We build machine cabinets that ship to plants with different supply voltages, while our contactors and fans all run on 100 V.
We need an open-frame single-phase control transformer that a fitter can set to the local supply on site.

1. Output: 100 V within 5% at 10 A (1,000 VA) with the supply at its nominal voltage, isolated from the supply, at 50 or 60 Hz.
2. Supplies: 200, 220, 230, 240, 380, 415, 440, 460, 480 and 550 V, chosen on site with a screwdriver.
3. Supply-borne electrical noise must be kept out of the 100 V circuit.
4. Duty: continuous full load in 40 °C air, with the supply up to 10% high, on a steel plate or an insulating board. No winding may exceed its insulation's temperature rating. Heat into the cabinet at nominal supply: 90 W at most.
5. Space: 190 mm wide, 180 mm deep, 190 mm high. Mass: 16 kg at most, since one fitter lifts it in.
6. Mounting: on a horizontal base with four M6 screws, 110 mm apart across and 130 mm front to back, reached from above with a 10 mm diameter driver.
7. Wiring: ring lugs for M4, up to 8.5 mm wide, and an M4 earth point.
8. Our panel rules for 550 V ask for 6.1 mm clearance and 8.2 mm creepage from live metal to frame, and a 2.5 kV test. Live screws must be shielded but visible.
9. Handling: a 100 N screwdriver push on any terminal, and a 200 N hand push on the middle of the top.
10. Volume is 2,000 a year. Aim for a unit cost of €120, with €80,000 for all tooling.
11. The maker is a transformer winding shop. Coils are wound one at a time by an operator, and it has no press of its own for large sheet parts.

---

**What the ratings ask of the coil**

1. Full load is 10 A out. On the 200 V supply the primary carries 5 A for the load and about 5.4 A with losses. From 380 V upward it carries at most about 2.8 A. The low taps therefore need heavy copper and the high taps do not.

2. I choose class F insulation, rated at 155 °C: polyesterimide enamel on the wire, PEN barriers and film, aramid tape and a class F varnish. That leaves 115 K over the 40 °C air. Class B, rated at 130 °C, loses: on an insulating board the coil is estimated at 133 °C.

**A core that fits under 190 mm**

3. The core is a shell type: one coil on a 56 mm tongue, with two 28 mm outer legs that each return half the flux. A two-legged core with a coil on each leg loses. Its yokes must carry the full flux, so with the same 84 mm window it stands 84 + 2 × 56 = 196 mm high before feet and terminals. Cutting the window to 48 mm makes each coil about 25 mm thick, and the width becomes 2 × 56 + 4 × 25 = 212 mm.

4. The stack is 72 mm deep. At 96% steel the tongue has 56 × 72 × 0.96 = 3,870 mm². With 1.2 V a turn at 50 Hz, the peak flux density is 1.2 / (4.44 × 50 × 0.00387) = 1.4 T, or 1.54 T with the supply 10% high. With the same turns, a 60 mm stack would then reach 1.84 T and saturate. A 90 mm stack would add about 2.5 kg of steel and break the 16 kg limit.

5. The sheet is 0.5 mm M400-50A electrical steel, stamped as E and I pieces in packets of three. The I pieces come out of the E windows, so the outline leaves no scrap there. This serves the unit cost. The 48 layers are laid from alternate ends, so every joint is bridged by the next packet.

**Ten supplies in one window**

6. The primary is 458 turns in two sections: 200 turns of 1.5 mm wire up to 240 V, then 258 turns of 1.06 mm wire up to 550 V. Using 1.5 mm wire throughout would need twelve layers of about 1.7 mm with their film, or 20.4 mm in place of 15.1 mm. The finished coil has only 2.4 mm to spare at the outer legs, so that would not fit.

7. The secondary is 87 turns of 2.65 × 1.4 mm strip, which gives 104 V unloaded to cover the drop under load. About 25 m at 3.5 mm² is 0.17 Ω hot, or 17 W at 10 A. Half the section would add another 17 W to the estimated 77 W total and break the 90 W limit.

8. The secondary lies innermost and the primary outside it. The eleven primary leads then rise at the front, clear of the core and clamps, and the two output leads rise at the rear.

**Keeping supply, load and frame apart**

9. An earthed copper foil lies between the windings and takes capacitive noise to the frame. It is 70 mm high over 66 mm windings. Its ends lap by 10 mm with insulation between them, because touching ends would make a shorted turn.

10. Tape margins 6 mm wide fill the ends of each winding. With 1.2 mm of barriers and foil, the surface path between windings is 6 + 1.2 + 6 = 13.2 mm. To the core it is 6 mm up the margin and 2.9 mm across to the outer leg, 8.9 mm in all.

11. The bobbin is glass-filled PET of a class F grade, injection moulded. It puts 1.8 to 2.1 mm of plastic between the winding and the tongue at its thinner walls.

**Clamping without making a shorted turn**

12. Five M6 bolts squeeze the core between two feet and two upper clamps. The four corner bolts have sleeves, and mica washers at their nuts, so none closes a turn round the core. The fifth passes bare through the middle of the lower yoke, where it links no flux, and earths both feet.

13. Feet, clamps and top plate are 2 mm DC01 steel, laser cut, bent where needed and zinc plated. At 2,000 sets a year this needs no large press tools and keeps the tooling money for the moulds and small dies.

**Thirteen screws a fitter can reach**

14. An 8.5 mm lug between 2 mm barriers sets an 11 mm pitch. Eleven poles with end barriers are 126 mm long. A row on the bobbin flange loses: the coil under it is 107 mm wide, so the row's ends would hang 9 mm past it, with only flange plastic to take a 100 N push. The blocks therefore sit on a steel top plate, supply in front and load behind.

15. A 100 N push on the middle terminal bends the long block over 138 mm: 100 × 138 / 4 = 3,450 N·mm. Its two side walls alone, 1.3 × 13.5 mm each, take that at about 44 MPa, under half the room-temperature strength of PBT-GF30 and below the roughly 60 MPa it keeps at 100 °C.

16. A 200 N hand on the middle of the plate spans 72 mm between clamps: 3,600 N·mm. Over a 72 mm strip of 2 mm sheet this is 75 MPa, against at least 140 MPa yield. A 100 N push on an end terminal puts 90 N on one corner, 11 mm outside the clamp's leg: 990 N·mm on a 12 × 2 mm lug is 124 MPa, still under yield.

17. Terminals are 1.2 mm tinned brass with two legs staked under the deck, so they neither turn nor lift. Clear polycarbonate covers clip over the barriers. The long one is extruded and sawn. The short one is moulded, because it is too short to saw.

**Making**

- Windings: layer wound, with barriers, foil and margins laid in from the roll.
- Bobbin and blocks: moulded, with draft; the bobbin needs two slides.
- Terminals and end caps: small progressive dies.
- Labels: polyester film, die cut.
- Bought: screws, nuts, washers, earth stud, solder tags, mica washers and the screen lead's sleeve.

**Assembly**

1. Wind the coil, joining each lead as its turn is reached.
2. Lace in the E packets from alternate ends, then the I packets.
3. Press the earth stud into the rear clamp. Fit sleeves, feet, clamps, washers, solder tags and bolts, and tighten on a flat plate.
4. Solder the earth leads, then varnish and bake with the earth faces masked.
5. Fit the top plate and earth screw.
6. Load the blocks with nuts, terminals and screws, and screw them down under their end caps.
7. Solder the leads in voltage order, test and label. Clip on the rear cover and pack the front one loose.

**Check against the brief**

- Output: estimated at 100.2 to 101.3 V at 10 A across the taps; to be tested.
- Ten supplies: met, with a common and ten taps. Unused taps stay live, so power must be off before the covers are removed.
- Noise: earthed screen fitted; to be tested.
- Temperature, supply 10% high: estimated at 119 °C on a steel plate and 133 °C on an insulating board at 10 A; to be tested. Class B would miss by 3 °C on the board, so the coil is class F, rated at 155 °C, in its wire, film, tape, varnish and bobbin plastic; that leaves 155 − 133 = 22 °C and adds to the unit cost. Holding the load to 1,000 VA there brings it to about 122 °C. These estimates are good to about 10 K, so a heat run must settle them.
- Heat: estimated at 77 W; to be tested.
- Size: met, 168 mm wide, about 161 mm deep with the rear leads, and 167.5 mm high.
- Mass: met, about 14 kg.
- Mounting: the pattern is met, with 7.5 mm open slots on 110 × 130 mm. Driver access at the front is to be tested: the driver clears the cover by only 0.2 mm, which the block's 0.25 mm of play on its screws can use up, and the leads must be dressed aside. With the cover off there is 1.3 mm, so the front cover is supplied loose and clipped on after mounting and wiring.
- Lugs and earth: met, with 9 mm between barriers and an M4 earth screw.
- Clearance and creepage: estimated at 7.7 mm and 8.7 mm at the terminals; to be measured. The 2.5 kV withstand is to be tested.
- Shielding: met from above, with clear covers; missed at the solder tails. The sides stay open for the wires and the solder tails underneath are bare, so the cabinet door remains the guard. With the door open a hand can reach tails at up to 550 V, and no sleeve slides over them from leads that leave them square. Each lead must come up to its tail from below, through a heat-shrink sleeve that is pushed up to the block and shrunk after soldering. Routes and lengths for all thirteen leads have still to be worked out, in the 22 mm between the bobbin's flange and the tails, and the sleeves need a trial.
- Handling loads: met by the workings above. The clamp's lug is the closest, at 124 MPa against 140 MPa.
- Volume: not shown. The processes suit 2,000 a year, but the winding and assembly time per unit must be worked out and set against the shop's hours.
- Cost and tooling: not costed. The scrapless core, the frame without dies and the sawn cover serve them. Before release, parts and labour must be priced against €120, and the moulds and dies against €80,000.

The model below still has the bare tails. Please don't release it until they have been changed. It shows the front cover where the fitter clips it on.

design.py (build123d, millimetres) builds the pieces and their assembly, and ends with product, the parts list, where each made piece names the folder of its shop programs. Its other words: bodies: what moves as one, the first standing still; joins: how the copies of a body hold; order: each copy with the way it comes from, and how far; in_place: wound, tied or threaded where it sits; yearly: how many are made in a year; spec: the ratings, loads, sizes and flows of such a product; tools: tool points with their payload; harnesses: wires and cables with their ends, holds and runs, cut to length.

FILE: design.py
"""Open-frame single-phase control transformer, 1 kVA: 200 to 550 V in, 100 V 10 A out."""
from math import cos, radians, sin, tan

from build123d import *


# Core: scrapless EI 168, interleaved in threes; 1.2 V a turn gives 1.4 T at 50 Hz
CORE_W, CORE_LIFT = 168, 3
STACK = 72
LIMB, TONGUE, WINDOW_H = CORE_W / 6, CORE_W / 3, CORE_W / 2
CORE_H = WINDOW_H + 2 * LIMB
CORE_Z = CORE_LIFT + CORE_H / 2
LAMINATION = 0.5
PACKET = 3 * LAMINATION
LAYERS = round(STACK / PACKET)
BOLT_X, BOLT_Z, BOLT_L = 72, (CORE_H - LIMB) / 2, 90
# A sleeve, and a mica washer at the nut, keep each corner bolt from closing a turn round the core.
# A fifth bolt joins the feet steel to steel, in the middle of the yoke, where it links no flux
CORE_HOLE, SLEEVE_D, SLEEVE_BORE, SLEEVE_L = 8, 7.6, 6.3, STACK + 4.5

# Bobbin
DRAFT, SLOPE = 0.5, tan(radians(1))  # on ribs and in bores; on deep walls
BOBBIN_H, FLANGE_T = WINDOW_H - 0.4, 2.8
FLANGE_W, FLANGE_L, FLANGE_R = 111, 160, 46
NOTCH_W, NOTCH_Y, NOTCH_R, HORN_R = 58, 67, 3, 1
LEAD_SLOT_W, LEAD_SLOT_Y = 18, STACK / 2 + 5  # lets the inner windings' leads out
BORE_PLAY, TUBE_WALL, TUBE_R = 0.4, 2.3, 3
TUBE_X, TUBE_Y = TONGUE / 2 + TUBE_WALL, STACK / 2 + TUBE_WALL
COIL_Z = CORE_Z - (WINDOW_H - BOBBIN_H) / 2

# Coil, from the tube outward; class F (155 C), with barriers and layer film of PEN, and margins of aramid tape
COIL_H = BOBBIN_H - 2 * FLANGE_T
MARGIN, SCREEN_MARGIN = 6, 4  # creepage from the primary: 13.2 to the secondary, 10.5 to the screen, 8.9 to the core
WINDING_H, SCREEN_H = COIL_H - 2 * MARGIN, COIL_H - 2 * SCREEN_MARGIN
BARRIER_T, SCREEN_T, SCREEN_LAP, WRAP_T = 0.5, 0.2, 10, 0.5
# An outline is its build on the tube, and how much further it bows out in front and behind, over the leads' joints
SECONDARY = (6.5, 4, 8)  # four layers, both joints behind
SCREENED = (SECONDARY[0] + 2 * BARRIER_T + SCREEN_T, 7, 8.6)  # the screen's joint in front, its lap behind
LAPPED = (*SECONDARY[:2], SCREENED[2])  # what the screen's outer end follows
HEAVY = (SCREENED[0] + 8.5, 13.5, 10)  # five layers, leads under the first and over the last
FINE = (HEAVY[0] + 6.6, 21.5, 12)  # five layers, leads over the last three
SCREEN_Y = TUBE_Y + SECONDARY[0] + SECONDARY[1] + BARRIER_T + SCREEN_T
COIL_FRONT = TUBE_Y + FINE[0] + FINE[1] + WRAP_T
LEAD_HOLE, OUT_HOLE = 2.8, 4
SCREEN_JOINT = 14  # the screen's lead is wound in this deep
HZ, VOLTS_A_TURN, OUT_VOLTS, OUT_AMPS = 50, 1.2, 100, 10
HEAVY_VOLTS, HEAVY_AMPS, TOP_VOLTS, FINE_AMPS = 240, 5.4, 550, 2.8

# Frame
SHEET, BEND_R = 2, 2
M3_CLEAR, M4_CLEAR = 3.4, 4.5
PLATE_M4 = 5.2  # wide holes take up the scatter of the stack and two bends
FOOT_H, FOOT_REACH, FOOT_CHAMFER = 30, 40, 5
SLOT_W, SLOT_X, SLOT_Y = 7.5, 55, 65  # open slots for M6 on 110 x 130
CLAMP_H, CLAMP_TOP, LUG_W = 30, 146, 12
RELIEF_W, RELIEF_H, STUD_X = 2, 5, 50
FOOT_BOLT, CLAMP_BOLT = CORE_Z - BOLT_Z, CLAMP_TOP - CORE_Z - BOLT_Z
PLATE_D, PLATE_CHAMFER, PLATE_TOP = 116, 6, CLAMP_TOP + SHEET
CLAMP_REACH = (PLATE_D - STACK) / 2
ROW_Y, CORNER_X, CORNER_Y, EARTH_X = 49, 78, 47, 57.5

# Terminal blocks; heights are from the top plate
IN_POLES, OUT_POLES, PITCH = 11, 2, 11
BLOCK_D, BODY_D, BASE_T, SEAT_Z, DECK_T = 18, 16, 3, 6, 4.5
RIB_T, END_RIB_T, RIB_H, RIB_DROP, SKIRT_DROP = 2, 3.5, 16.5, 12, 7.5  # wired end pole to its cap: 7.7 of air, 8.7 of creepage
EAR_L, EAR_SCREW, EAR_HOLE, BOSS_D, BOSS_H = 10, 6, 3.5, 7.4, 10
POCKET_W, POCKET_D, BLOCK_PLAY, SEAT_PLAY = 8.6, 13.2, 0.6, 0.2
TERMINAL_T, TERMINAL_R, PAD_W, PAD_L, PAD_R = 1.2, 1, 8.4, 8, 1
TAIL_Y, TAIL_W, ANCHOR_L, STAKE_W, STAKE_H = 6.2, 4.8, 10, 0.8, 1.2
EYE_D, EYE_DROP, TAIL_DROP = 2.4, 9, 11.5  # the eye takes the strands of a 2 mm2 lead, 1.8 across
CAP_T, CAP_R, CAP_W, CAP_TOP, CAP_LEG, CAP_ANGLE = 1.2, 0.6, 8, 11, 6.8, 75
STOP_X, STOP_W, STOP_H, STOP_CHAMFER = 5.9, 9.5, 9.5, 1
BEAD_Y, BEAD_Z, BEAD_UNDER = 9.7, 15.3, 2.6  # the cover clips over a bead on each barrier
COVER_T, COVER_R, COVER_PLAY, LIP_ANGLE, LIP_L = 1, 1, 0.1, 105, 2.6
COVER_FLAT, COVER_SHORT = BEAD_Y + COVER_PLAY - COVER_R, 0.3

# Labels, without their print: width, depth and middles on the top plate
LABEL_T, LABEL_R = 0.1, 0.5
LABELS = {
    "Rating label": (76, 21, [(-17, 0)]),
    "Tap label": (127, 15, [(0, -31.5)]),
    "Output label": (25, 15, [(0, 31.5)]),
    "Block label": (7, 12, [(-76.5, -32), (-32, 47)]),
    "Earth label": (8, 8, [(45, 47)]),
    "Yellow label": (40, 54, [(62, 8)]),
}

# Fasteners: screws are thread, length, head and its height; washers are bore, outside and thickness
M3, M4, M6 = 3, 4, 6
SCREW_M6, SCREW_M4, SCREW_M3, EARTH_M4 = (M6, BOLT_L, 10.5, 3.9), (M4, 8, 8, 3.1), (M3, 16, 5.6, 2.4), (M4, 10, 8, 3.1)
NUT_M6, NUT_M4 = (M6, 10, 5.2), (M4, 7, 3.2)  # thread, flats and height
MICA_WASHER, TOOTHED_M6, TEETH, STUD_L = (8.2, 16, 2), (6.4, 11, 0.7), 12, 15
WASHER_M6, WASHER_M4, SMALL_WASHER_M4 = (6.4, 13, 1), (4.3, 9, 0.8), (4.3, 8, 0.5)
LOCK_M6, LOCK_M4, LOCK_M3 = (6.1, 11.8, 1.6), (4.1, 7.6, 0.9), (3.1, 6.2, 0.8)
SEMS_H = SMALL_WASHER_M4[2] + LOCK_M4[2]
TAG_M6, TAG_T, TAG_W, TAG_EYE, TAG_REACH = (6.4, 10.5), 0.4, 4.5, 2, 15.75

# Primary leads from the left: tap volts, root on the coil, points on the way, free length
TAPS = [
    (550, (-24.5, -74.5), [(-30, -75, 124), (-43, -68, 137)], 56),
    (480, (-26.5, -70.5), [(-31, -69, 124), (-38, -63, 134)], 43),
    (460, (-20, -73.5), [(-23, -73, 123), (-30, -66, 132)], 43),
    (440, (-16, -75.5), [(-18, -77, 124), (-22, -69, 134)], 45),
    (415, (-12.5, -73), [(-12, -76, 124), (-11, -69, 134)], 44),
    (380, (-0.5, -75.5), [(-5, -78, 124), (-5, -70, 134)], 47),
    (240, (-5, -66), [(-5, -71, 112.5), (-1, -73, 122), (8, -66, 133)], 46),
    (230, (4, -66), [(4, -71, 112.5), (4, -76, 122), (13, -69, 133)], 51),
    (220, (8, -65.5), [(8, -70.5, 112.5), (12, -73, 121), (27, -66, 132)], 51),
    (200, (13, -64.5), [(13, -69.5, 112.5), (18, -76, 121), (37, -69, 132)], 59),
    (0, (17, -63.5), [(17, -68.5, 112.5), (25, -73, 119), (45, -66, 131)], 60),
]
LEAN = (0, -0.6, 0.8)  # the heavy section's leads slant out from under the flange
# Secondary leads: net, root, points of the loop, free length
OUTPUTS = [
    ("S0", (-5, 44), [(-5, 44, 124), (12, 71, 119), (-2, 76, 138)], 76),
    ("S100", (5, 49.5), [(5, 49.5, 124), (25, 70, 119), (9, 76, 138)], 72),
]
SCREEN_KNEE, SCREEN_LEAD = (35, -48, 19), 63
LINK_FROM, LINK_TO, LINK_DROP, LINK_LEAD = (-6, -64), (6, -74), 8, 25  # puts the primary sections in series
LINK_MIDDLE = tuple((a + b) / 2 for a, b in zip(LINK_FROM, LINK_TO))
BOND_KNEE, BOND_TAPE, BOND_LEADS = (56, 43, 25), (63, 37.2, 70), (86, 46)  # from the middle bolt to the rear clamp's stud

ON_FLOOR = (Align.CENTER, Align.CENTER, Align.MIN)
FROM_EDGE = (Align.CENTER, Align.MIN)


def block_length(poles):
    return poles * PITCH - RIB_T + 2 * END_RIB_T


def ear_x(poles):
    return block_length(poles) / 2 + EAR_SCREW


def pole_xs(poles):
    return [(k - (poles - 1) / 2) * PITCH for k in range(poles)]


def corner(sketch, x, y):
    return sketch.vertices().sort_by_distance((x, y, 0))[0]


def make_e_packet():
    with BuildPart() as packet:
        with BuildSketch(Plane.XZ):
            with Locations((0, -CORE_H / 2)):
                Rectangle(CORE_W, CORE_H - LIMB, align=FROM_EDGE)
            with GridLocations(TONGUE + LIMB, 0, 2, 1):
                Rectangle(LIMB, WINDOW_H, mode=Mode.SUBTRACT)
            with Locations((0, -BOLT_Z)), GridLocations(BOLT_X, 0, 3, 1):
                Circle(CORE_HOLE / 2, mode=Mode.SUBTRACT)
        extrude(amount=PACKET / 2, both=True)
    return packet.part


def make_i_packet():
    with BuildPart() as packet:
        with BuildSketch(Plane.XZ):
            Rectangle(CORE_W, LIMB)
            with GridLocations(BOLT_X, 0, 3, 1):
                Circle(CORE_HOLE / 2, mode=Mode.SUBTRACT)
        extrude(amount=PACKET / 2, both=True)
    return packet.part


def tube_outline():
    """Outside of the bobbin's tube, drafted both ways from the middle."""
    x, y = TUBE_X, TUBE_Y
    with BuildSketch() as tube:
        Polygon((x, -y), (x, y), (0, y + x * SLOPE), (-x, y), (-x, -y), (0, -y - x * SLOPE), align=None)
        fillet(tube.vertices().filter_by(lambda v: abs(v.X) > 1), TUBE_R)
    return tube.sketch


def bobbin_channel(reach):
    """The room between the flanges, which opens toward both sides."""
    z = COIL_H / 2
    with BuildPart() as channel:
        with BuildSketch(Plane.XZ):
            Polygon((0, -z), (reach, -z - reach * SLOPE), (reach, z + reach * SLOPE), (0, z), align=None)
            mirror(about=Plane.YZ)
        extrude(amount=reach, both=True)
        extrude(tube_outline(), amount=BOBBIN_H, both=True, mode=Mode.SUBTRACT)
    return channel.part


def make_bobbin():
    with BuildPart() as bobbin:
        with BuildSketch() as flange:
            RectangleRounded(FLANGE_W, FLANGE_L, FLANGE_R)
            with GridLocations(0, 2 * NOTCH_Y + NOTCH_W, 1, 2):
                RectangleRounded(NOTCH_W, NOTCH_W, NOTCH_R, mode=Mode.SUBTRACT)
            horns = flange.vertices().group_by(Axis.Y)
            fillet(horns[0] + horns[-1], HORN_R)
        extrude(amount=BOBBIN_H / 2, both=True)
        add(bobbin_channel(FLANGE_L), mode=Mode.SUBTRACT)
        for side in (1, -1):
            with BuildSketch():
                with Locations((0, side * (LEAD_SLOT_Y + NOTCH_W / 2))):
                    RectangleRounded(LEAD_SLOT_W, NOTCH_W, NOTCH_R)
            extrude(amount=side * BOBBIN_H, mode=Mode.SUBTRACT)
            with BuildSketch():  # EI bobbin bore: 0.4 over tongue and stack at its waist
                Rectangle(TONGUE + BORE_PLAY, STACK + BORE_PLAY)
            extrude(amount=side * BOBBIN_H / 2, taper=-DRAFT, mode=Mode.SUBTRACT)
    return bobbin.part


def oval(outline, grow=0):
    """A turn lies tight on the corners and through the windows, and bows out at both ends."""
    build, front, rear = outline
    x, y = TUBE_X - TUBE_R, TUBE_Y - TUBE_R
    with BuildSketch() as face:
        with BuildLine():
            SagittaArc((x, -y), (-x, -y), front)
            Line((-x, -y), (-x, y))
            SagittaArc((-x, y), (x, y), rear)
            Line((x, y), (x, -y))
        make_face()
        offset(amount=TUBE_R + build + grow)
    return face.sketch


def layer(inside, outside, height=COIL_H):
    with BuildPart() as wound:
        with BuildSketch():
            add(outside)
            add(inside, mode=Mode.SUBTRACT)
        extrude(amount=height / 2, both=True)
    return wound.part


def make_secondary_winding():
    return layer(tube_outline(), oval(SECONDARY), WINDING_H)


def make_inner_barrier():
    return layer(oval(SECONDARY), oval(SECONDARY, BARRIER_T))


def screen_end(outline, side, height):
    """The foil from the middle of the front, round one side, to half a lap past the middle of the back."""
    with BuildPart() as end:
        add(layer(oval(outline, BARRIER_T), oval(outline, BARRIER_T + SCREEN_T), height))
        with BuildSketch():
            with Locations((side * FLANGE_L / 2, -FLANGE_L / 2), (side * (FLANGE_L - SCREEN_LAP) / 2, FLANGE_L / 2)):
                Rectangle(FLANGE_L, FLANGE_L)
        extrude(amount=height, both=True, mode=Mode.INTERSECT)
    return end.part


def make_screen():
    """Wider than both windings; its ends lap without touching, so that it is no shorted turn"""
    with BuildPart() as screen:
        add(screen_end(SECONDARY, -1, SCREEN_H))
        add(screen_end(LAPPED, 1, SCREEN_H))
    return screen.part


def make_outer_barrier():
    """Its first turn is tucked between the screen's ends; in front it beds the screen's lead"""
    with BuildPart() as barrier:
        add(layer(oval(LAPPED, BARRIER_T + SCREEN_T), oval(SCREENED)))
        with BuildSketch():
            add(oval(SCREENED))
            add(oval(SECONDARY, BARRIER_T + SCREEN_T), mode=Mode.SUBTRACT)
            with Locations((SCREEN_LAP - FLANGE_L / 2, 0)):
                Rectangle(FLANGE_L, FLANGE_L, mode=Mode.INTERSECT)
        extrude(amount=COIL_H / 2, both=True)
        add(screen_end(LAPPED, 1, COIL_H), mode=Mode.SUBTRACT)
        with Locations((0, -SCREEN_Y, -COIL_H / 2)):
            Box(LEAD_HOLE, 2 * LEAD_HOLE, 2 * (SCREEN_JOINT + LEAD_HOLE), mode=Mode.SUBTRACT)
    return barrier.part


def make_heavy_primary_winding():
    return layer(oval(SCREENED), oval(HEAVY), WINDING_H)


def make_fine_primary_winding():
    return layer(oval(HEAVY), oval(FINE), WINDING_H)


def make_outer_wrap():
    return layer(oval(FINE), oval(FINE, WRAP_T))


def make_secondary_margin():
    """Tape that keeps the end turns off the flange, laid round the leads"""
    with BuildPart() as margin:
        add(layer(tube_outline(), oval(SECONDARY), MARGIN))
        with Locations(*[root for _, root, *_ in OUTPUTS]):
            Hole(OUT_HOLE / 2)
    return margin.part


def lead_way(volts):
    return LEAN if volts <= HEAVY_VOLTS else (0, 0, 1)


def make_upper_margin():
    """The primary's margin tape, laid round the leads."""
    with BuildPart() as margin:
        add(layer(oval(SCREENED), oval(FINE), MARGIN))
        with Locations(*[Plane((*root, -MARGIN / 2), z_dir=lead_way(volts)) for volts, root, *_ in TAPS]):
            Hole(LEAD_HOLE / 2)
    return margin.part


def make_lower_margin():
    """The primary's margin tape, laid round the series link"""
    with BuildPart() as margin:
        add(layer(oval(SCREENED), oval(FINE), MARGIN))
        with BuildSketch():
            SlotCenterPoint(LINK_MIDDLE, LINK_TO, LEAD_HOLE)
        extrude(amount=MARGIN, both=True, mode=Mode.SUBTRACT)
    return margin.part


def angle(leg, flange, width, t, radius):
    """Sheet bent square: heel on the x axis, leg up, flange toward -y."""
    with BuildPart() as bent:
        with BuildSketch(Plane.YZ) as section:
            Polygon((0, 0), (0, leg), (-t, leg), (-t, t), (-flange, t), (-flange, 0), align=None)
            fillet(corner(section, -t, t), radius)
            fillet(corner(section, 0, 0), radius + t)
        extrude(amount=width / 2, both=True)
    return bent.part


def core_angle(leg, flange, bevel, bolt, holes):
    with BuildPart() as bracket:
        add(angle(leg, flange, CORE_W, SHEET, BEND_R))
        chamfer(bracket.edges().filter_by(Axis.Z).group_by(Axis.Y)[0], bevel)
        with BuildSketch(Plane.XZ):
            with Locations((0, bolt)), GridLocations(2 * BOLT_X / (holes - 1), 0, holes, 1):
                Circle(CORE_HOLE / 2)
        extrude(amount=SHEET, mode=Mode.SUBTRACT)
    return bracket.part


def make_foot():
    with BuildPart() as foot:
        add(core_angle(FOOT_H, FOOT_REACH, FOOT_CHAMFER, FOOT_BOLT, 3))
        with BuildSketch():
            with Locations(*[(x, STACK / 2 - SLOT_Y - FOOT_REACH / 2) for x in (-SLOT_X, SLOT_X)]):
                SlotCenterToCenter(FOOT_REACH, SLOT_W, rotation=90)
        extrude(amount=SHEET, mode=Mode.SUBTRACT)
    return foot.part


def make_front_clamp():
    """A tapped lug is bent out at each end; between the lugs the top plate lies on the clamp's edge."""
    between = CORE_W - 2 * LUG_W
    with BuildPart() as clamp:
        add(core_angle(CLAMP_H, CLAMP_REACH, PLATE_CHAMFER, CLAMP_BOLT, 2))
        Box(between, PLATE_D, RELIEF_H, align=ON_FLOOR, mode=Mode.SUBTRACT)
        with Locations((0, -SHEET / 2)):
            Box(between - 2 * RELIEF_W, SHEET, RELIEF_H, align=ON_FLOOR)
        with Locations((0, STACK / 2 - CORNER_Y)), GridLocations(2 * CORNER_X, 0, 2, 1):
            Hole(M4 / 2)
    return clamp.part


def make_rear_clamp():
    with BuildPart() as clamp:
        add(make_front_clamp())
        with Locations(Plane.XZ * Pos(STUD_X, CLAMP_BOLT)):
            Hole(M6 / 2)  # for the earth lead's stud
    return clamp.part


def make_top_plate():
    """Notched for the blocks' skirts, and tapped for their screws and the earth screw."""
    with BuildPart() as plate:
        with BuildSketch() as outline:
            Rectangle(CORE_W, PLATE_D)
            chamfer(outline.vertices(), PLATE_CHAMFER)
            with GridLocations(2 * CORNER_X, 2 * CORNER_Y, 2, 2):
                Circle(PLATE_M4 / 2, mode=Mode.SUBTRACT)
            for poles, side in ((IN_POLES, -1), (OUT_POLES, 1)):
                with Locations((0, side * (ROW_Y + BODY_D / 2 - BLOCK_PLAY))):
                    Rectangle(block_length(poles) + 2 * BLOCK_PLAY, 2 * BODY_D, mode=Mode.SUBTRACT)
                with Locations((0, side * ROW_Y)), GridLocations(2 * ear_x(poles), 0, 2, 1):
                    Circle(M3 / 2, mode=Mode.SUBTRACT)
            with Locations((EARTH_X, CORNER_Y)):
                Circle(M4 / 2, mode=Mode.SUBTRACT)
        extrude(amount=SHEET)
    return plate.part


def block_pockets(poles):
    """A chamber under each pole for the screw's tip and the terminal's legs"""
    with BuildPart() as pockets:
        with BuildSketch(Plane.XY.offset(-SKIRT_DROP)):
            with GridLocations(PITCH, 0, poles, 1):
                Rectangle(POCKET_W, POCKET_D)
        extrude(amount=SKIRT_DROP + SEAT_Z - DECK_T, taper=DRAFT)
    return pockets.part


def block_profile():
    """A block seen from its end: it widens up to the beads, whose tops lead the cover on."""
    neck = BEAD_Z - BEAD_UNDER
    with BuildSketch(Plane.YZ) as profile:
        Polygon((0, -RIB_DROP), (BLOCK_D / 2 - (neck + RIB_DROP) * SLOPE, -RIB_DROP), (BLOCK_D / 2, neck),
                (BEAD_Y, BEAD_Z), (COVER_FLAT, RIB_H), (0, RIB_H), align=None)
        mirror(about=Plane.YZ)
    return profile.sketch


def terminal_block(poles):
    length = block_length(poles)
    with BuildPart() as block:
        Box(length + 2 * EAR_L, BLOCK_D, BASE_T, align=ON_FLOOR)
        for body, rib, back in ((SEAT_Z, RIB_H, BLOCK_D), (-SKIRT_DROP, -RIB_DROP, BODY_D / 2)):
            with BuildSketch():
                Rectangle(poles * PITCH, BODY_D)
            extrude(amount=body, taper=DRAFT)
            with BuildSketch(Location((0, back - BLOCK_D))):  # barriers between the screws, and between the tails
                with GridLocations(PITCH, 0, poles - 1, 1):
                    Rectangle(RIB_T, 2 * BLOCK_D)
                with GridLocations(length - END_RIB_T, 0, 2, 1):
                    Rectangle(END_RIB_T, 2 * BLOCK_D)
            extrude(amount=rib, taper=DRAFT)
        extrude(block_profile(), amount=length, both=True, mode=Mode.INTERSECT)
        with BuildSketch():  # a web and a boss under each end cap
            with GridLocations(length + EAR_SCREW - END_RIB_T, 0, 2, 1):
                Rectangle(EAR_SCREW, RIB_T)
        extrude(amount=SEAT_Z, taper=DRAFT)
        with GridLocations(2 * ear_x(poles), 0, 2, 1):
            Cone(BOSS_D / 2 + BOSS_H * SLOPE, BOSS_D / 2, BOSS_H, align=ON_FLOOR)
            Cone(EAR_HOLE / 2, EAR_HOLE / 2 + BOSS_H * SLOPE, BOSS_H, align=ON_FLOOR, mode=Mode.SUBTRACT)
        add(block_pockets(poles), mode=Mode.SUBTRACT)
        with BuildSketch(Plane.XY.offset(SEAT_Z)):
            with GridLocations(PITCH, 0, poles, 1):
                Circle(M4_CLEAR / 2)
                with GridLocations(0, 2 * TAIL_Y - TERMINAL_T, 1, 2):
                    Rectangle(TAIL_W + SEAT_PLAY, TERMINAL_T + SEAT_PLAY)
        extrude(amount=-DECK_T, mode=Mode.SUBTRACT)
        with BuildSketch(Plane.XY.offset(SEAT_Z)):  # a nut lies trapped under each terminal
            with GridLocations(PITCH, 0, poles, 1):
                RegularPolygon((NUT_M4[1] + SEAT_PLAY) / 2, 6, major_radius=False)
        extrude(amount=-NUT_M4[2] - SEAT_PLAY / 2, taper=DRAFT, mode=Mode.SUBTRACT)
        with Locations(*[(x, 0, SEAT_Z) for x in pole_xs(poles)]):  # room for the terminal's bends
            Box(TAIL_W + 2 * SEAT_PLAY, 2 * (TAIL_Y + SEAT_PLAY), 2 * TERMINAL_R, mode=Mode.SUBTRACT)
    return block.part


def make_primary_block():
    return terminal_block(IN_POLES)


def make_secondary_block():
    return terminal_block(OUT_POLES)


def terminal_blank():
    """Contact face on z = 0, for an M4 ring lug to 8.5 wide; the solder tail and the anchor opposite point up."""
    with BuildPart() as terminal:
        for turn, leg in ((0, TERMINAL_T + SEAT_Z + TAIL_DROP), (180, ANCHOR_L)):
            add(Rot(Z=turn) * Pos(0, TAIL_Y) * angle(leg, TAIL_Y, TAIL_W, TERMINAL_T, TERMINAL_R))
        with BuildSketch():
            RectangleRounded(PAD_W, PAD_L, PAD_R)
        extrude(amount=TERMINAL_T)
        Hole(M4_CLEAR / 2)
        with Locations(Plane.XZ.offset(-TAIL_Y) * Pos(0, TERMINAL_T + SEAT_Z + EYE_DROP)):
            Hole(EYE_D / 2)
    return terminal.part


def make_terminal():
    """As fitted: the edges of both legs are shaved up into lugs under the block's deck"""
    edge, deck = TAIL_W / 2, TERMINAL_T + DECK_T
    with BuildPart() as terminal:
        add(terminal_blank())
        lug = [(edge, deck), (edge + STAKE_W, deck), (edge, deck + STAKE_H)]
        scar = [(edge, deck + STAKE_H), (edge, deck + 3 * STAKE_H), (edge - STAKE_W / 2, deck + 1.5 * STAKE_H)]
        for outline, mode in ((lug, Mode.ADD), (scar, Mode.SUBTRACT)):
            with BuildSketch(Plane.XZ.offset(-TAIL_Y), Plane.XZ.offset(TAIL_Y - TERMINAL_T)):
                Polygon(*outline, align=None)
                mirror(about=Plane.YZ)
            extrude(amount=TERMINAL_T, mode=mode)
    return terminal.part


def make_end_cap():
    """A saddle over the block's ear, with a tab toward -x that keeps the cover from sliding off."""
    x, z = CAP_TOP / 2 + CAP_LEG * cos(radians(CAP_ANGLE)), -CAP_LEG * sin(radians(CAP_ANGLE))
    dx, dz = CAP_T * sin(radians(CAP_ANGLE)), CAP_T * cos(radians(CAP_ANGLE))
    heel = CAP_TOP / 2 + CAP_T * (CAP_T - dz) / dx
    with BuildPart() as cap:
        with BuildSketch(Plane.YZ) as section:
            Polygon((0, 0), (CAP_TOP / 2, 0), (x, z), (x + dx, z + dz), (heel, CAP_T), (0, CAP_T), align=None)
            fillet(corner(section, CAP_TOP / 2, 0), CAP_R)
            fillet(corner(section, heel, CAP_T), CAP_R + CAP_T)
            mirror(about=Plane.YZ)
        extrude(amount=CAP_W / 2, both=True)
        add(Pos(-STOP_X, 0) * Rot(Z=90) * angle(STOP_H, STOP_X, STOP_W, CAP_T, CAP_R))
        chamfer(cap.edges().filter_by(Axis.X).group_by(Axis.Z)[-1], STOP_CHAMFER)
        Hole(M3_CLEAR / 2)
    return cap.part


def cover_section(inside, outside):
    """A channel whose lips reach 0.6 in under the beads; its faces are measured from the barriers' tops."""
    with BuildSketch(Plane.YZ) as section:
        with BuildLine():
            tips = []
            for out in (inside, outside):
                top = Line((0, RIB_H + out), (COVER_FLAT, RIB_H + out))
                bend = JernArc(top @ 1, (1, 0), COVER_R + out, -LIP_ANGLE)
                tips.append(Line(bend @ 1, bend @ 1 + (bend % 1) * LIP_L) @ 1)
            SagittaArc(*tips, (inside - outside) / 2)
            Line((0, RIB_H + inside), (0, RIB_H + outside))
        make_face()
        mirror(about=Plane.YZ)
    return section.sketch


def make_primary_cover():
    section = cover_section(0, COVER_T)
    with BuildPart() as cover:
        extrude(section, amount=block_length(IN_POLES) / 2 - COVER_SHORT, both=True)
    return cover.part


def make_secondary_cover():
    """Too short to saw from the profile: moulded, with draft toward both ends"""
    x = block_length(OUT_POLES) / 2 - COVER_SHORT
    lean = x * tan(radians(DRAFT))
    middle, end = cover_section(0, COVER_T + 2 * lean), cover_section(lean, COVER_T + lean)
    with BuildPart() as cover:
        loft([Pos(X=-x) * end, middle, Pos(X=x) * end], ruled=True)
    return cover.part


def make_label(name):
    with BuildPart() as label:
        with BuildSketch():
            RectangleRounded(*LABELS[name][:2], LABEL_R)
        extrude(amount=LABEL_T)
    return label.part


def make_ring(bore, outside, height):
    with BuildPart() as ring:
        Cylinder(outside / 2, height, align=ON_FLOOR)
        Hole(bore / 2)
    return ring.part


def make_bolt_sleeve():
    return make_ring(SLEEVE_BORE, SLEEVE_D, SLEEVE_L)


def make_lock_washer(bore, outside, height):
    with BuildPart() as washer:
        add(make_ring(bore, outside, height))
        with Locations(Location((outside / 2, 0, height / 2), (30, 0, 0))):
            Box(outside, 0.3, 4 * height, mode=Mode.SUBTRACT)
    return washer.part


def make_screw(d, length, head_d, head_h):
    with BuildPart() as screw:
        Cylinder(head_d / 2, head_h, align=ON_FLOOR)
        fillet(screw.edges().sort_by(Axis.Z)[-1], 0.55 * head_h)
        with BuildSketch():
            Circle(d / 2)
        extrude(amount=-length)
        chamfer(screw.edges().sort_by(Axis.Z)[0], d / 10)
        with BuildSketch(Plane.XZ, Plane.YZ):  # cross recess
            Polygon((-d / 2, head_h), (-d / 6, head_h / 3), (d / 6, head_h / 3), (d / 2, head_h), align=None)
        extrude(amount=d / 10, both=True, mode=Mode.SUBTRACT)
    return screw.part


def make_nut(d, flats, height):
    with BuildPart() as nut:
        with BuildSketch():
            RegularPolygon(flats / 2, 6, major_radius=False)
        extrude(amount=height)
        Hole(d / 2)
    return nut.part


def make_terminal_screw():
    """Its spring washer and plain washer are captive."""
    with BuildPart() as screw:
        add(make_ring(M4, *SMALL_WASHER_M4[1:]))
        add(Pos(Z=SMALL_WASHER_M4[2]) * make_lock_washer(M4, *LOCK_M4[1:]))
        add(Pos(Z=SEMS_H) * make_screw(*SCREW_M4))
    return screw.part


def make_toothed_washer(bore, outside, height):
    with BuildPart() as washer:
        add(make_ring(bore, outside, height))
        with PolarLocations(outside / 2, TEETH):
            Box((outside - bore) / 2, height, 2 * height, mode=Mode.SUBTRACT)
    return washer.part


def make_earth_stud():
    with BuildPart() as stud:
        Cylinder(M6 / 2, STUD_L, align=ON_FLOOR)
        chamfer(stud.edges().sort_by(Axis.Z)[-1], M6 / 10)
    return stud.part


def make_solder_tag(hole, ring):
    with BuildPart() as tag:
        with BuildSketch():
            Circle(ring / 2)
            SlotCenterPoint((TAG_REACH / 2, 0), (0, 0), TAG_W)
            Circle(hole / 2, mode=Mode.SUBTRACT)
            with Locations((TAG_REACH, 0)):
                Circle(TAG_EYE / 2, mode=Mode.SUBTRACT)
        extrude(amount=TAG_T)
    return tag.part


# Places: each one's z axis points away from the face that it lies on
FACE_Y = STACK / 2 + SHEET
COIL = Pos(0, 0, COIL_Z)
COIL_ENDS = [COIL * Pos(Z=side * (COIL_H - MARGIN) / 2) for side in (1, -1)]
SIDES = [Rot(Z=0), Rot(Z=180)]
PACKETS = [Pos(0, (k + 0.5) * PACKET - STACK / 2, CORE_Z) * Rot(Y=180 * (k % 2)) for k in range(LAYERS)]
CLAMP = Pos(0, -STACK / 2, CLAMP_TOP) * Rot(Y=180)
BOLTS = [(x, CORE_Z + z) for z in (-BOLT_Z, BOLT_Z) for x in (BOLT_X, -BOLT_X)] + [(0, FOOT_BOLT)]
FRONTS = [Pos(x, -FACE_Y, z) * Rot(X=90) for x, z in BOLTS]
BACKS = [Pos(x, FACE_Y, z) * Rot(X=-90) for x, z in BOLTS]
STUD = Pos(STUD_X, FACE_Y, CORE_Z + BOLT_Z) * Rot(X=-90) * Rot(Z=60)
# Earth tags lie on toothed washers: the screen's on the front foot, the earth lead's on the middle bolt and the stud.
# The core is earthed once: its rear sheet is scraped bare round the middle bolt, where the foot presses on it
EARTH_SEATS = [FRONTS[0] * Rot(Z=180), BACKS[4], STUD]
TAGS = [at * Pos(Z=TOOTHED_M6[2]) for at in EARTH_SEATS]
HEADS = [TAGS[0] * Pos(Z=TAG_T), *FRONTS[1:4], FRONTS[4] * Pos(Z=TOOTHED_M6[2])]
NUTS = [at * Pos(Z=MICA_WASHER[2]) for at in BACKS[:4]] + [at * Pos(Z=TAG_T) for at in TAGS[1:]]
CORNERS = [Pos(x, y, PLATE_TOP) for y in (-CORNER_Y, CORNER_Y) for x in (-CORNER_X, CORNER_X)]
EARTH = Pos(EARTH_X, CORNER_Y, PLATE_TOP)
FRONT, REAR = [side * Pos(0, -ROW_Y, PLATE_TOP) for side in SIDES]
BLOCKS = [(FRONT, IN_POLES), (REAR, OUT_POLES)]
POLES = [at * Pos(x, 0, SEAT_Z + TERMINAL_T) for at, poles in BLOCKS for x in pole_xs(poles)]
EARS = [at * side * Pos(ear_x(poles), 0, BOSS_H) for at, poles in BLOCKS for side in SIDES]

if __name__ == "__main__":
    e_packet, i_packet, foot, sleeve = make_e_packet(), make_i_packet(), make_foot(), make_bolt_sleeve()
    secondary_margin, terminal, end_cap = make_secondary_margin(), make_terminal(), make_end_cap()
    bolt, nut, nut_m4 = make_screw(*SCREW_M6), make_nut(*NUT_M6), make_nut(*NUT_M4)
    screw_m4, screw_m3, terminal_screw = make_screw(*SCREW_M4), make_screw(*SCREW_M3), make_terminal_screw()
    tag, mica_washer, toothed_washer = make_solder_tag(*TAG_M6), make_ring(*MICA_WASHER), make_toothed_washer(*TOOTHED_M6)
    washer_m6, washer_m4 = make_ring(*WASHER_M6), make_ring(*WASHER_M4)
    lock_m6, lock_m4, lock_m3 = make_lock_washer(*LOCK_M6), make_lock_washer(*LOCK_M4), make_lock_washer(*LOCK_M3)
    labels = {name: [Pos(x, y, PLATE_TOP) * make_label(name) for x, y in LABELS[name][2]] for name in LABELS}
    assembly = Compound(children=[
        *[side * Pos(0, -STACK / 2) * foot for side in SIDES],  # Foot
        *[at * e_packet for at in PACKETS],  # E packet
        *[at * Pos(Z=BOLT_Z) * i_packet for at in PACKETS],  # I packet
        COIL * make_bobbin(),  # Bobbin-1
        COIL * make_secondary_winding(),  # Secondary winding-1
        *[at * secondary_margin for at in COIL_ENDS],  # Secondary margin
        COIL * make_inner_barrier(),  # Inner barrier-1
        COIL * make_screen(),  # Screen-1
        COIL * make_outer_barrier(),  # Outer barrier-1
        COIL * make_heavy_primary_winding(),  # Heavy primary winding-1
        COIL * make_fine_primary_winding(),  # Fine primary winding-1
        COIL_ENDS[0] * make_upper_margin(),  # Upper margin-1
        COIL_ENDS[1] * make_lower_margin(),  # Lower margin-1
        COIL * make_outer_wrap(),  # Outer wrap-1
        CLAMP * make_front_clamp(),  # Front clamp-1
        SIDES[1] * CLAMP * make_rear_clamp(),  # Rear clamp-1
        STUD * Pos(Z=-SHEET) * make_earth_stud(),  # Earth stud-1
        *[at * Pos(Z=(MICA_WASHER[2] - SLEEVE_L) / 2 - FACE_Y) * sleeve for at in BACKS[:4]],  # Bolt sleeve
        *[at * mica_washer for at in BACKS[:4]],  # Mica washer
        *[at * toothed_washer for at in EARTH_SEATS + FRONTS[4:]],  # Toothed washer
        *[at * tag for at in TAGS],  # Solder tag
        *[at * washer_m6 for at in HEADS + NUTS],  # Washer M6
        *[at * Pos(Z=WASHER_M6[2]) * bolt for at in HEADS],  # Core bolt
        *[at * Pos(Z=WASHER_M6[2]) * lock_m6 for at in NUTS],  # Lock washer M6
        *[at * Pos(Z=WASHER_M6[2] + LOCK_M6[2]) * nut for at in NUTS],  # Nut
        Pos(Z=CLAMP_TOP) * make_top_plate(),  # Top plate-1
        *[at * washer_m4 for at in CORNERS + [EARTH]],  # Washer M4
        *[at * Pos(Z=WASHER_M4[2]) * lock_m4 for at in CORNERS + [EARTH]],  # Lock washer M4
        *[at * Pos(Z=WASHER_M4[2] + LOCK_M4[2]) * screw_m4 for at in CORNERS],  # Plate screw
        EARTH * Pos(Z=WASHER_M4[2] + LOCK_M4[2]) * make_screw(*EARTH_M4),  # Earth screw-1
        FRONT * make_primary_block(),  # Primary block-1
        REAR * make_secondary_block(),  # Secondary block-1
        *[at * Pos(Z=-TERMINAL_T - NUT_M4[2]) * nut_m4 for at in POLES],  # Terminal nut
        *[at * Rot(X=180) * terminal for at in POLES],  # Terminal
        *[at * terminal_screw for at in POLES],  # Terminal screw
        *[at * end_cap for at in EARS],  # End cap
        *[at * Pos(Z=CAP_T) * lock_m3 for at in EARS],  # Lock washer M3
        *[at * Pos(Z=CAP_T + LOCK_M3[2]) * screw_m3 for at in EARS],  # Block screw
        FRONT * make_primary_cover(),  # Primary cover-1
        REAR * make_secondary_cover(),  # Secondary cover-1
        *labels["Rating label"],  # Rating label
        *labels["Tap label"],  # Tap label
        *labels["Output label"],  # Output label
        *labels["Block label"],  # Block label
        *labels["Earth label"],  # Earth label
        *labels["Yellow label"],  # Yellow label
    ])


def copies(name, last, first=1, step=1):
    return [f"{name}-{k}" for k in range(first, last + 1, step)]


def made(material, finish, *names, **more):
    return {name: {"folder": name.lower().replace(" ", "_"), "material": material, "finish": finish, **more} for name in names}


def put(names, way, travel):
    return {"put": names, "from": way, "travel": travel}


def block_group(name, first, last):
    parts = ("Terminal nut", "Terminal", "Terminal screw")
    return {"group": name, "steps": [{"put": [f"{name}-1"]}, *[put(copies(part, last, first), UP, 35) for part in parts]]}


def lead(name, net, start, end, via, wire, amps, after="Block screw-1", tape=None, **run):
    """An end or a tape is copy, point and way; a lead that starts in the coil comes with it."""
    ends = {key: {"on": on, "by": "lead" if on in WOUND and key == "a" else "solder", "at": list(at), "out": list(out)}
            for key, (on, at, out) in (("a", start), ("b", end))}
    holds = {"tape": {"by": "tape", "on": tape[0], "at": list(tape[1]), "along": tape[2]}} if tape else {}
    return {"name": name, "after": after, "ends": ends, "holds": holds, "wires": [[net, "a.1", "b.1", wire, amps]],
            "runs": [{"via": ["a", *via, "b"], "dressed": True, **run}]}


def tag_end(copy, place):
    eye = (place * Pos(TAG_REACH, 0, TAG_T)).position
    return copy, eye, ((place * Pos(TAG_REACH + 2, 0, TAG_T + 1)).position - eye).normalized()


def tail_end(pole, toward):
    eye = (POLES[pole] * Pos(0, -TAIL_Y, -TERMINAL_T - SEAT_Z - EYE_DROP)).position
    way = Vector(toward) - eye
    return f"Terminal-{pole + 1}", eye, Vector(way.X / 2, way.Y, way.Z / 2).normalized()


UP, DOWN, FORE, BACK = [0, 0, 1], [0, 0, -1], [0, -1, 0], [0, 1, 0]
COIL_TOP, COIL_FOOT = COIL_Z + WINDING_H / 2, COIL_Z - WINDING_H / 2
OUT_COIL, HEAVY_COIL, FINE_COIL = "Secondary winding-1", "Heavy primary winding-1", "Fine primary winding-1"
WOUND = [OUT_COIL, "Inner barrier-1", "Screen-1", "Outer barrier-1", HEAVY_COIL, FINE_COIL, "Outer wrap-1"]
INNER_MARGINS, OUTER_MARGINS = copies("Secondary margin", 2), ["Upper margin-1", "Lower margin-1"]
TAP_WIRE, OUT_WIRE = "1 mm2 silicone white", "2 mm2 silicone white"  # stranded 600 V lead wire
SCREEN_WIRE, BOND_WIRE = "1 mm2 PTFE green-yellow", "1.5 mm2 PTFE green-yellow"
SCREEN_EXIT = Vector(0, -SCREEN_Y - LEAD_HOLE / 2, COIL_Z - COIL_H / 2)
ZINC = "#99964e zinc steel"

product = {
    "name": "Single-phase control transformer 1 kVA",
    "yearly": 2000,
    "pieces": {
        **made("electrical steel M400-50A", "#565e40 paint", "E packet", "I packet"),  # the colour is impregnating varnish
        **made("PET-GF30 V0", "#cfc36e plastic", "Bobbin"),  # a class F grade
        **made("copper winding", "copper", "Secondary winding", "Heavy primary winding", "Fine primary winding"),
        **made("copper ETP", "copper", "Screen", flexible=True),
        # Barriers, wrap, sleeves and margins have the finish of varnished tape
        **made("insulation winding", "#d2c552 plastic", "Inner barrier", "Outer barrier", "Outer wrap", "Bolt sleeve"),
        **made("insulation winding", "#a8741e plastic", "Secondary margin", "Upper margin", "Lower margin"),
        **made("steel DC01", ZINC, "Foot", "Front clamp", "Rear clamp", "Top plate", "End cap"),
        **made("PBT-GF30 V0", "black plastic", "Primary block", "Secondary block"),
        **made("brass C260", "tinned", "Terminal", set=True),
        **made("PC V0", "clear", "Primary cover", "Secondary cover", flexible=True),
        **made("polyester film", "#c4ccd2 plastic", *LABELS),
        **made("polyester film", "#f0e010 plastic", "Yellow label"),
        "Core bolt": {"bought": f"pan head screw M6x{BOLT_L}, JIS B 1111", "material": "zinc steel", "finish": ZINC, "grams": 18,
                      "threads": [{"male": True, "d": 6, "pitch": 1, "from": [0, 0, 0], "to": [0, 0, -BOLT_L]}]},
        "Nut": {"bought": "ISO4032 M6", "finish": ZINC},
        "Terminal nut": {"bought": "ISO4032 M4", "finish": "nickel"},
        "Earth stud": {"bought": f"STUD M6x{STUD_L}", "finish": ZINC},
        "Plate screw": {"bought": "ISO7045 M4x8", "finish": ZINC},
        "Earth screw": {"bought": "ISO7045 M4x10", "finish": ZINC},
        "Terminal screw": {"bought": "pan head SEMS screw M4x8 with captive spring and plain washers, JIS B 1188",
                           "material": "steel, nickel plated", "finish": "nickel", "grams": 2.1,
                           "threads": [{"male": True, "d": M4, "pitch": 0.7, "from": [0, 0, 0], "to": [0, 0, SEMS_H - SCREW_M4[1]]}]},
        "Block screw": {"bought": "ISO7045 M3x16", "finish": ZINC},
        "Washer M6": {"bought": "plain washer M6, JIS B 1256, 6.4 x 13 x 1", "material": "zinc steel", "finish": ZINC, "grams": 0.8},
        "Washer M4": {"bought": "ISO7089 M4", "finish": ZINC},
        **{f"Lock washer {m}": {"bought": f"spring lock washer {m}, DIN 127 B, {bore} x {outside} x {t}",
                                "material": "zinc steel", "finish": "zinc steel", "grams": grams}
           for m, (bore, outside, t), grams in (("M6", LOCK_M6, 0.85), ("M4", LOCK_M4, 0.2), ("M3", LOCK_M3, 0.1))},
        "Mica washer": {"bought": "mica washer 8.2 x 16 x 2", "material": "mica sheet", "finish": "#b8ab8c plastic", "grams": 0.65},
        "Toothed washer": {"bought": "serrated lock washer M6, DIN 6798 A, 6.4 x 11 x 0.7", "material": "zinc steel", "finish": "zinc steel", "grams": 0.3},
        "Solder tag": {"bought": "solder tag M6, straight", "material": "brass, tinned", "finish": "tinned", "grams": 0.36},
    },
    "bodies": {"frame": []},
    "joins": [
        # Glue in the coil is the class F varnish that the bolted unit is dipped in, earth faces masked
        *[[outer, inner, "glue"] for outer, inner in zip(WOUND, ["Bobbin-1"] + WOUND)],
        *[[name, "Bobbin-1", "glue"] for name in INNER_MARGINS],
        *[[name, "Outer barrier-1", "glue"] for name in OUTER_MARGINS],
        ["Bobbin-1", "E packet-1", "glue"],
        *[[name, "Primary block-1" if k < IN_POLES else "Secondary block-1", "stake"] for k, name in enumerate(copies("Terminal", len(POLES)))],
        ["Earth stud-1", "Rear clamp-1", "press"],
        ["Primary cover-1", "Primary block-1", "snap"],
        ["Secondary cover-1", "Secondary block-1", "snap"],
        *[[copy, "Top plate-1", "glue"] for name in LABELS for copy in copies(name, len(LABELS[name][2]))],
    ],
    "harnesses": [
        # Each lead is brazed to its turn and taped between pads as the coil is wound; here it starts on the winding's end face
        *[lead(f"Tap {volts} V", f"P{volts}", (HEAVY_COIL if volts <= HEAVY_VOLTS else FINE_COIL, (*root, COIL_TOP), lead_way(volts)),
               tail_end(k, way[-1]), [length, *way], TAP_WIRE, HEAVY_AMPS if volts <= HEAVY_VOLTS else FINE_AMPS)
          for k, (volts, root, way, length) in enumerate(TAPS)],
        lead("Series link", f"P{HEAVY_VOLTS}", (HEAVY_COIL, (*LINK_FROM, COIL_FOOT), DOWN), (FINE_COIL, (*LINK_TO, COIL_FOOT), DOWN),
             [LINK_LEAD, (*LINK_MIDDLE, COIL_FOOT - LINK_DROP)], TAP_WIRE, FINE_AMPS, "Outer wrap-1"),
        *[lead(f"Output {net}", net, (OUT_COIL, (*root, COIL_TOP), UP), tail_end(len(POLES) - 1 - k, way[-1]), [length, *way], OUT_WIRE, OUT_AMPS)
          for k, (net, root, way, length) in enumerate(OUTPUTS)],
        lead("Screen earth", "PE", ("Screen-1", SCREEN_EXIT + (0, 0, SCREEN_JOINT), DOWN), tag_end("Solder tag-1", TAGS[0]),
             [SCREEN_JOINT, "tape", SCREEN_LEAD, SCREEN_KNEE], SCREEN_WIRE, 0, "Nut-1", ("Outer barrier-1", SCREEN_EXIT, DOWN), cover="white sleeve"),
        lead("Frame earth", "PE", tag_end("Solder tag-2", TAGS[1]), tag_end("Solder tag-3", TAGS[2]),
             [BOND_LEADS[0], BOND_KNEE, "tape", BOND_LEADS[1]], BOND_WIRE, 0, "Nut-1", (f"E packet-{LAYERS}", BOND_TAPE, UP)),
    ],
    "order": [
        {"put": ["Bobbin-1"]},
        # The margins are built up with their windings, layer by layer
        *[{"put": [name], "in_place": "wound"} for name in INNER_MARGINS + WOUND[:4] + OUTER_MARGINS + WOUND[4:]],
        # The packets are laced in one by one, from each end in turn
        put(copies("E packet", LAYERS, 1, 2), DOWN, 90),
        put(copies("E packet", LAYERS, 2, 2), UP, 90),
        put(copies("I packet", LAYERS, 1, 2), UP, 35),
        put(copies("I packet", LAYERS, 2, 2), DOWN, 35),
        put(copies("Bolt sleeve", 4), FORE, 110),
        put(["Foot-1"], FORE, 60),
        put(["Foot-2"], BACK, 60),
        put(["Front clamp-1"], FORE, 60),
        {"group": "Rear clamp", "steps": [{"put": ["Rear clamp-1"]}, put(["Earth stud-1"], FORE, 30)]},
        put(["@Rear clamp"], BACK, 60),
        put(["Toothed washer-1", "Toothed washer-4"], FORE, 60),
        put(["Solder tag-1"], FORE, 60),
        put(copies("Washer M6", len(HEADS)), FORE, 60),
        put(copies("Core bolt", len(HEADS)), FORE, 140),
        put(copies("Mica washer", 4) + copies("Toothed washer", 3, 2), BACK, 60),
        put(copies("Solder tag", 3, 2), BACK, 60),
        put(copies("Washer M6", len(HEADS + NUTS), len(HEADS) + 1), BACK, 60),
        put(copies("Lock washer M6", len(NUTS)), BACK, 60),
        put(copies("Nut", len(NUTS)), BACK, 60),
        put(["Top plate-1"], UP, 20),
        put(copies("Washer M4", 5), UP, 20),
        put(copies("Lock washer M4", 5), UP, 20),
        put(copies("Plate screw", 4) + ["Earth screw-1"], UP, 20),
        block_group("Primary block", 1, IN_POLES),
        put(["@Primary block"], UP, 30),
        block_group("Secondary block", IN_POLES + 1, len(POLES)),
        put(["@Secondary block"], UP, 30),
        *[put(copies(name, 4), UP, 30) for name in ("End cap", "Lock washer M3", "Block screw")],
        put([copy for name in LABELS for copy in copies(name, len(LABELS[name][2]))], UP, 30),
        put(["Primary cover-1", "Secondary cover-1"], UP, 20),
    ],
    # Built into a cabinet, whose door guards it and whose fuses protect both windings
    "spec": {
        "volts": TOP_VOLTS, "amps": OUT_AMPS, "watts": OUT_VOLTS * OUT_AMPS, "hz": HZ, "ka": 0.4, "watts_lost": 77, "cooling": "AN",
        "ip": 0, "insulation_class": "F", "ambient_c": 40, "grams": 13600,
        "size": [CORE_W, COIL_FRONT + STACK / 2 + FOOT_REACH, PLATE_TOP + BOSS_H + STOP_H],
        "mates": [["E packet-1", f"EI core {CORE_W}"], ["Bobbin-1", f"EI bobbin {CORE_W}"], ["Foot-1", f"holes {2 * SLOT_X}"],
                  ["Terminal nut-1", "M4"], ["Terminal nut-12", "M4"], ["Top plate-1", "M4"]],
        "loads": [{"on": "Terminal screw-6", "newtons": 100, "way": DOWN}, {"on": "Top plate-1", "newtons": 200, "way": DOWN}],  # a screwdriver, a hand
        "swap": {"pull": UP, "grip": "Top plate-1", "release": "four M6 screws in the feet", "live": False, "tools": True},
    },
}
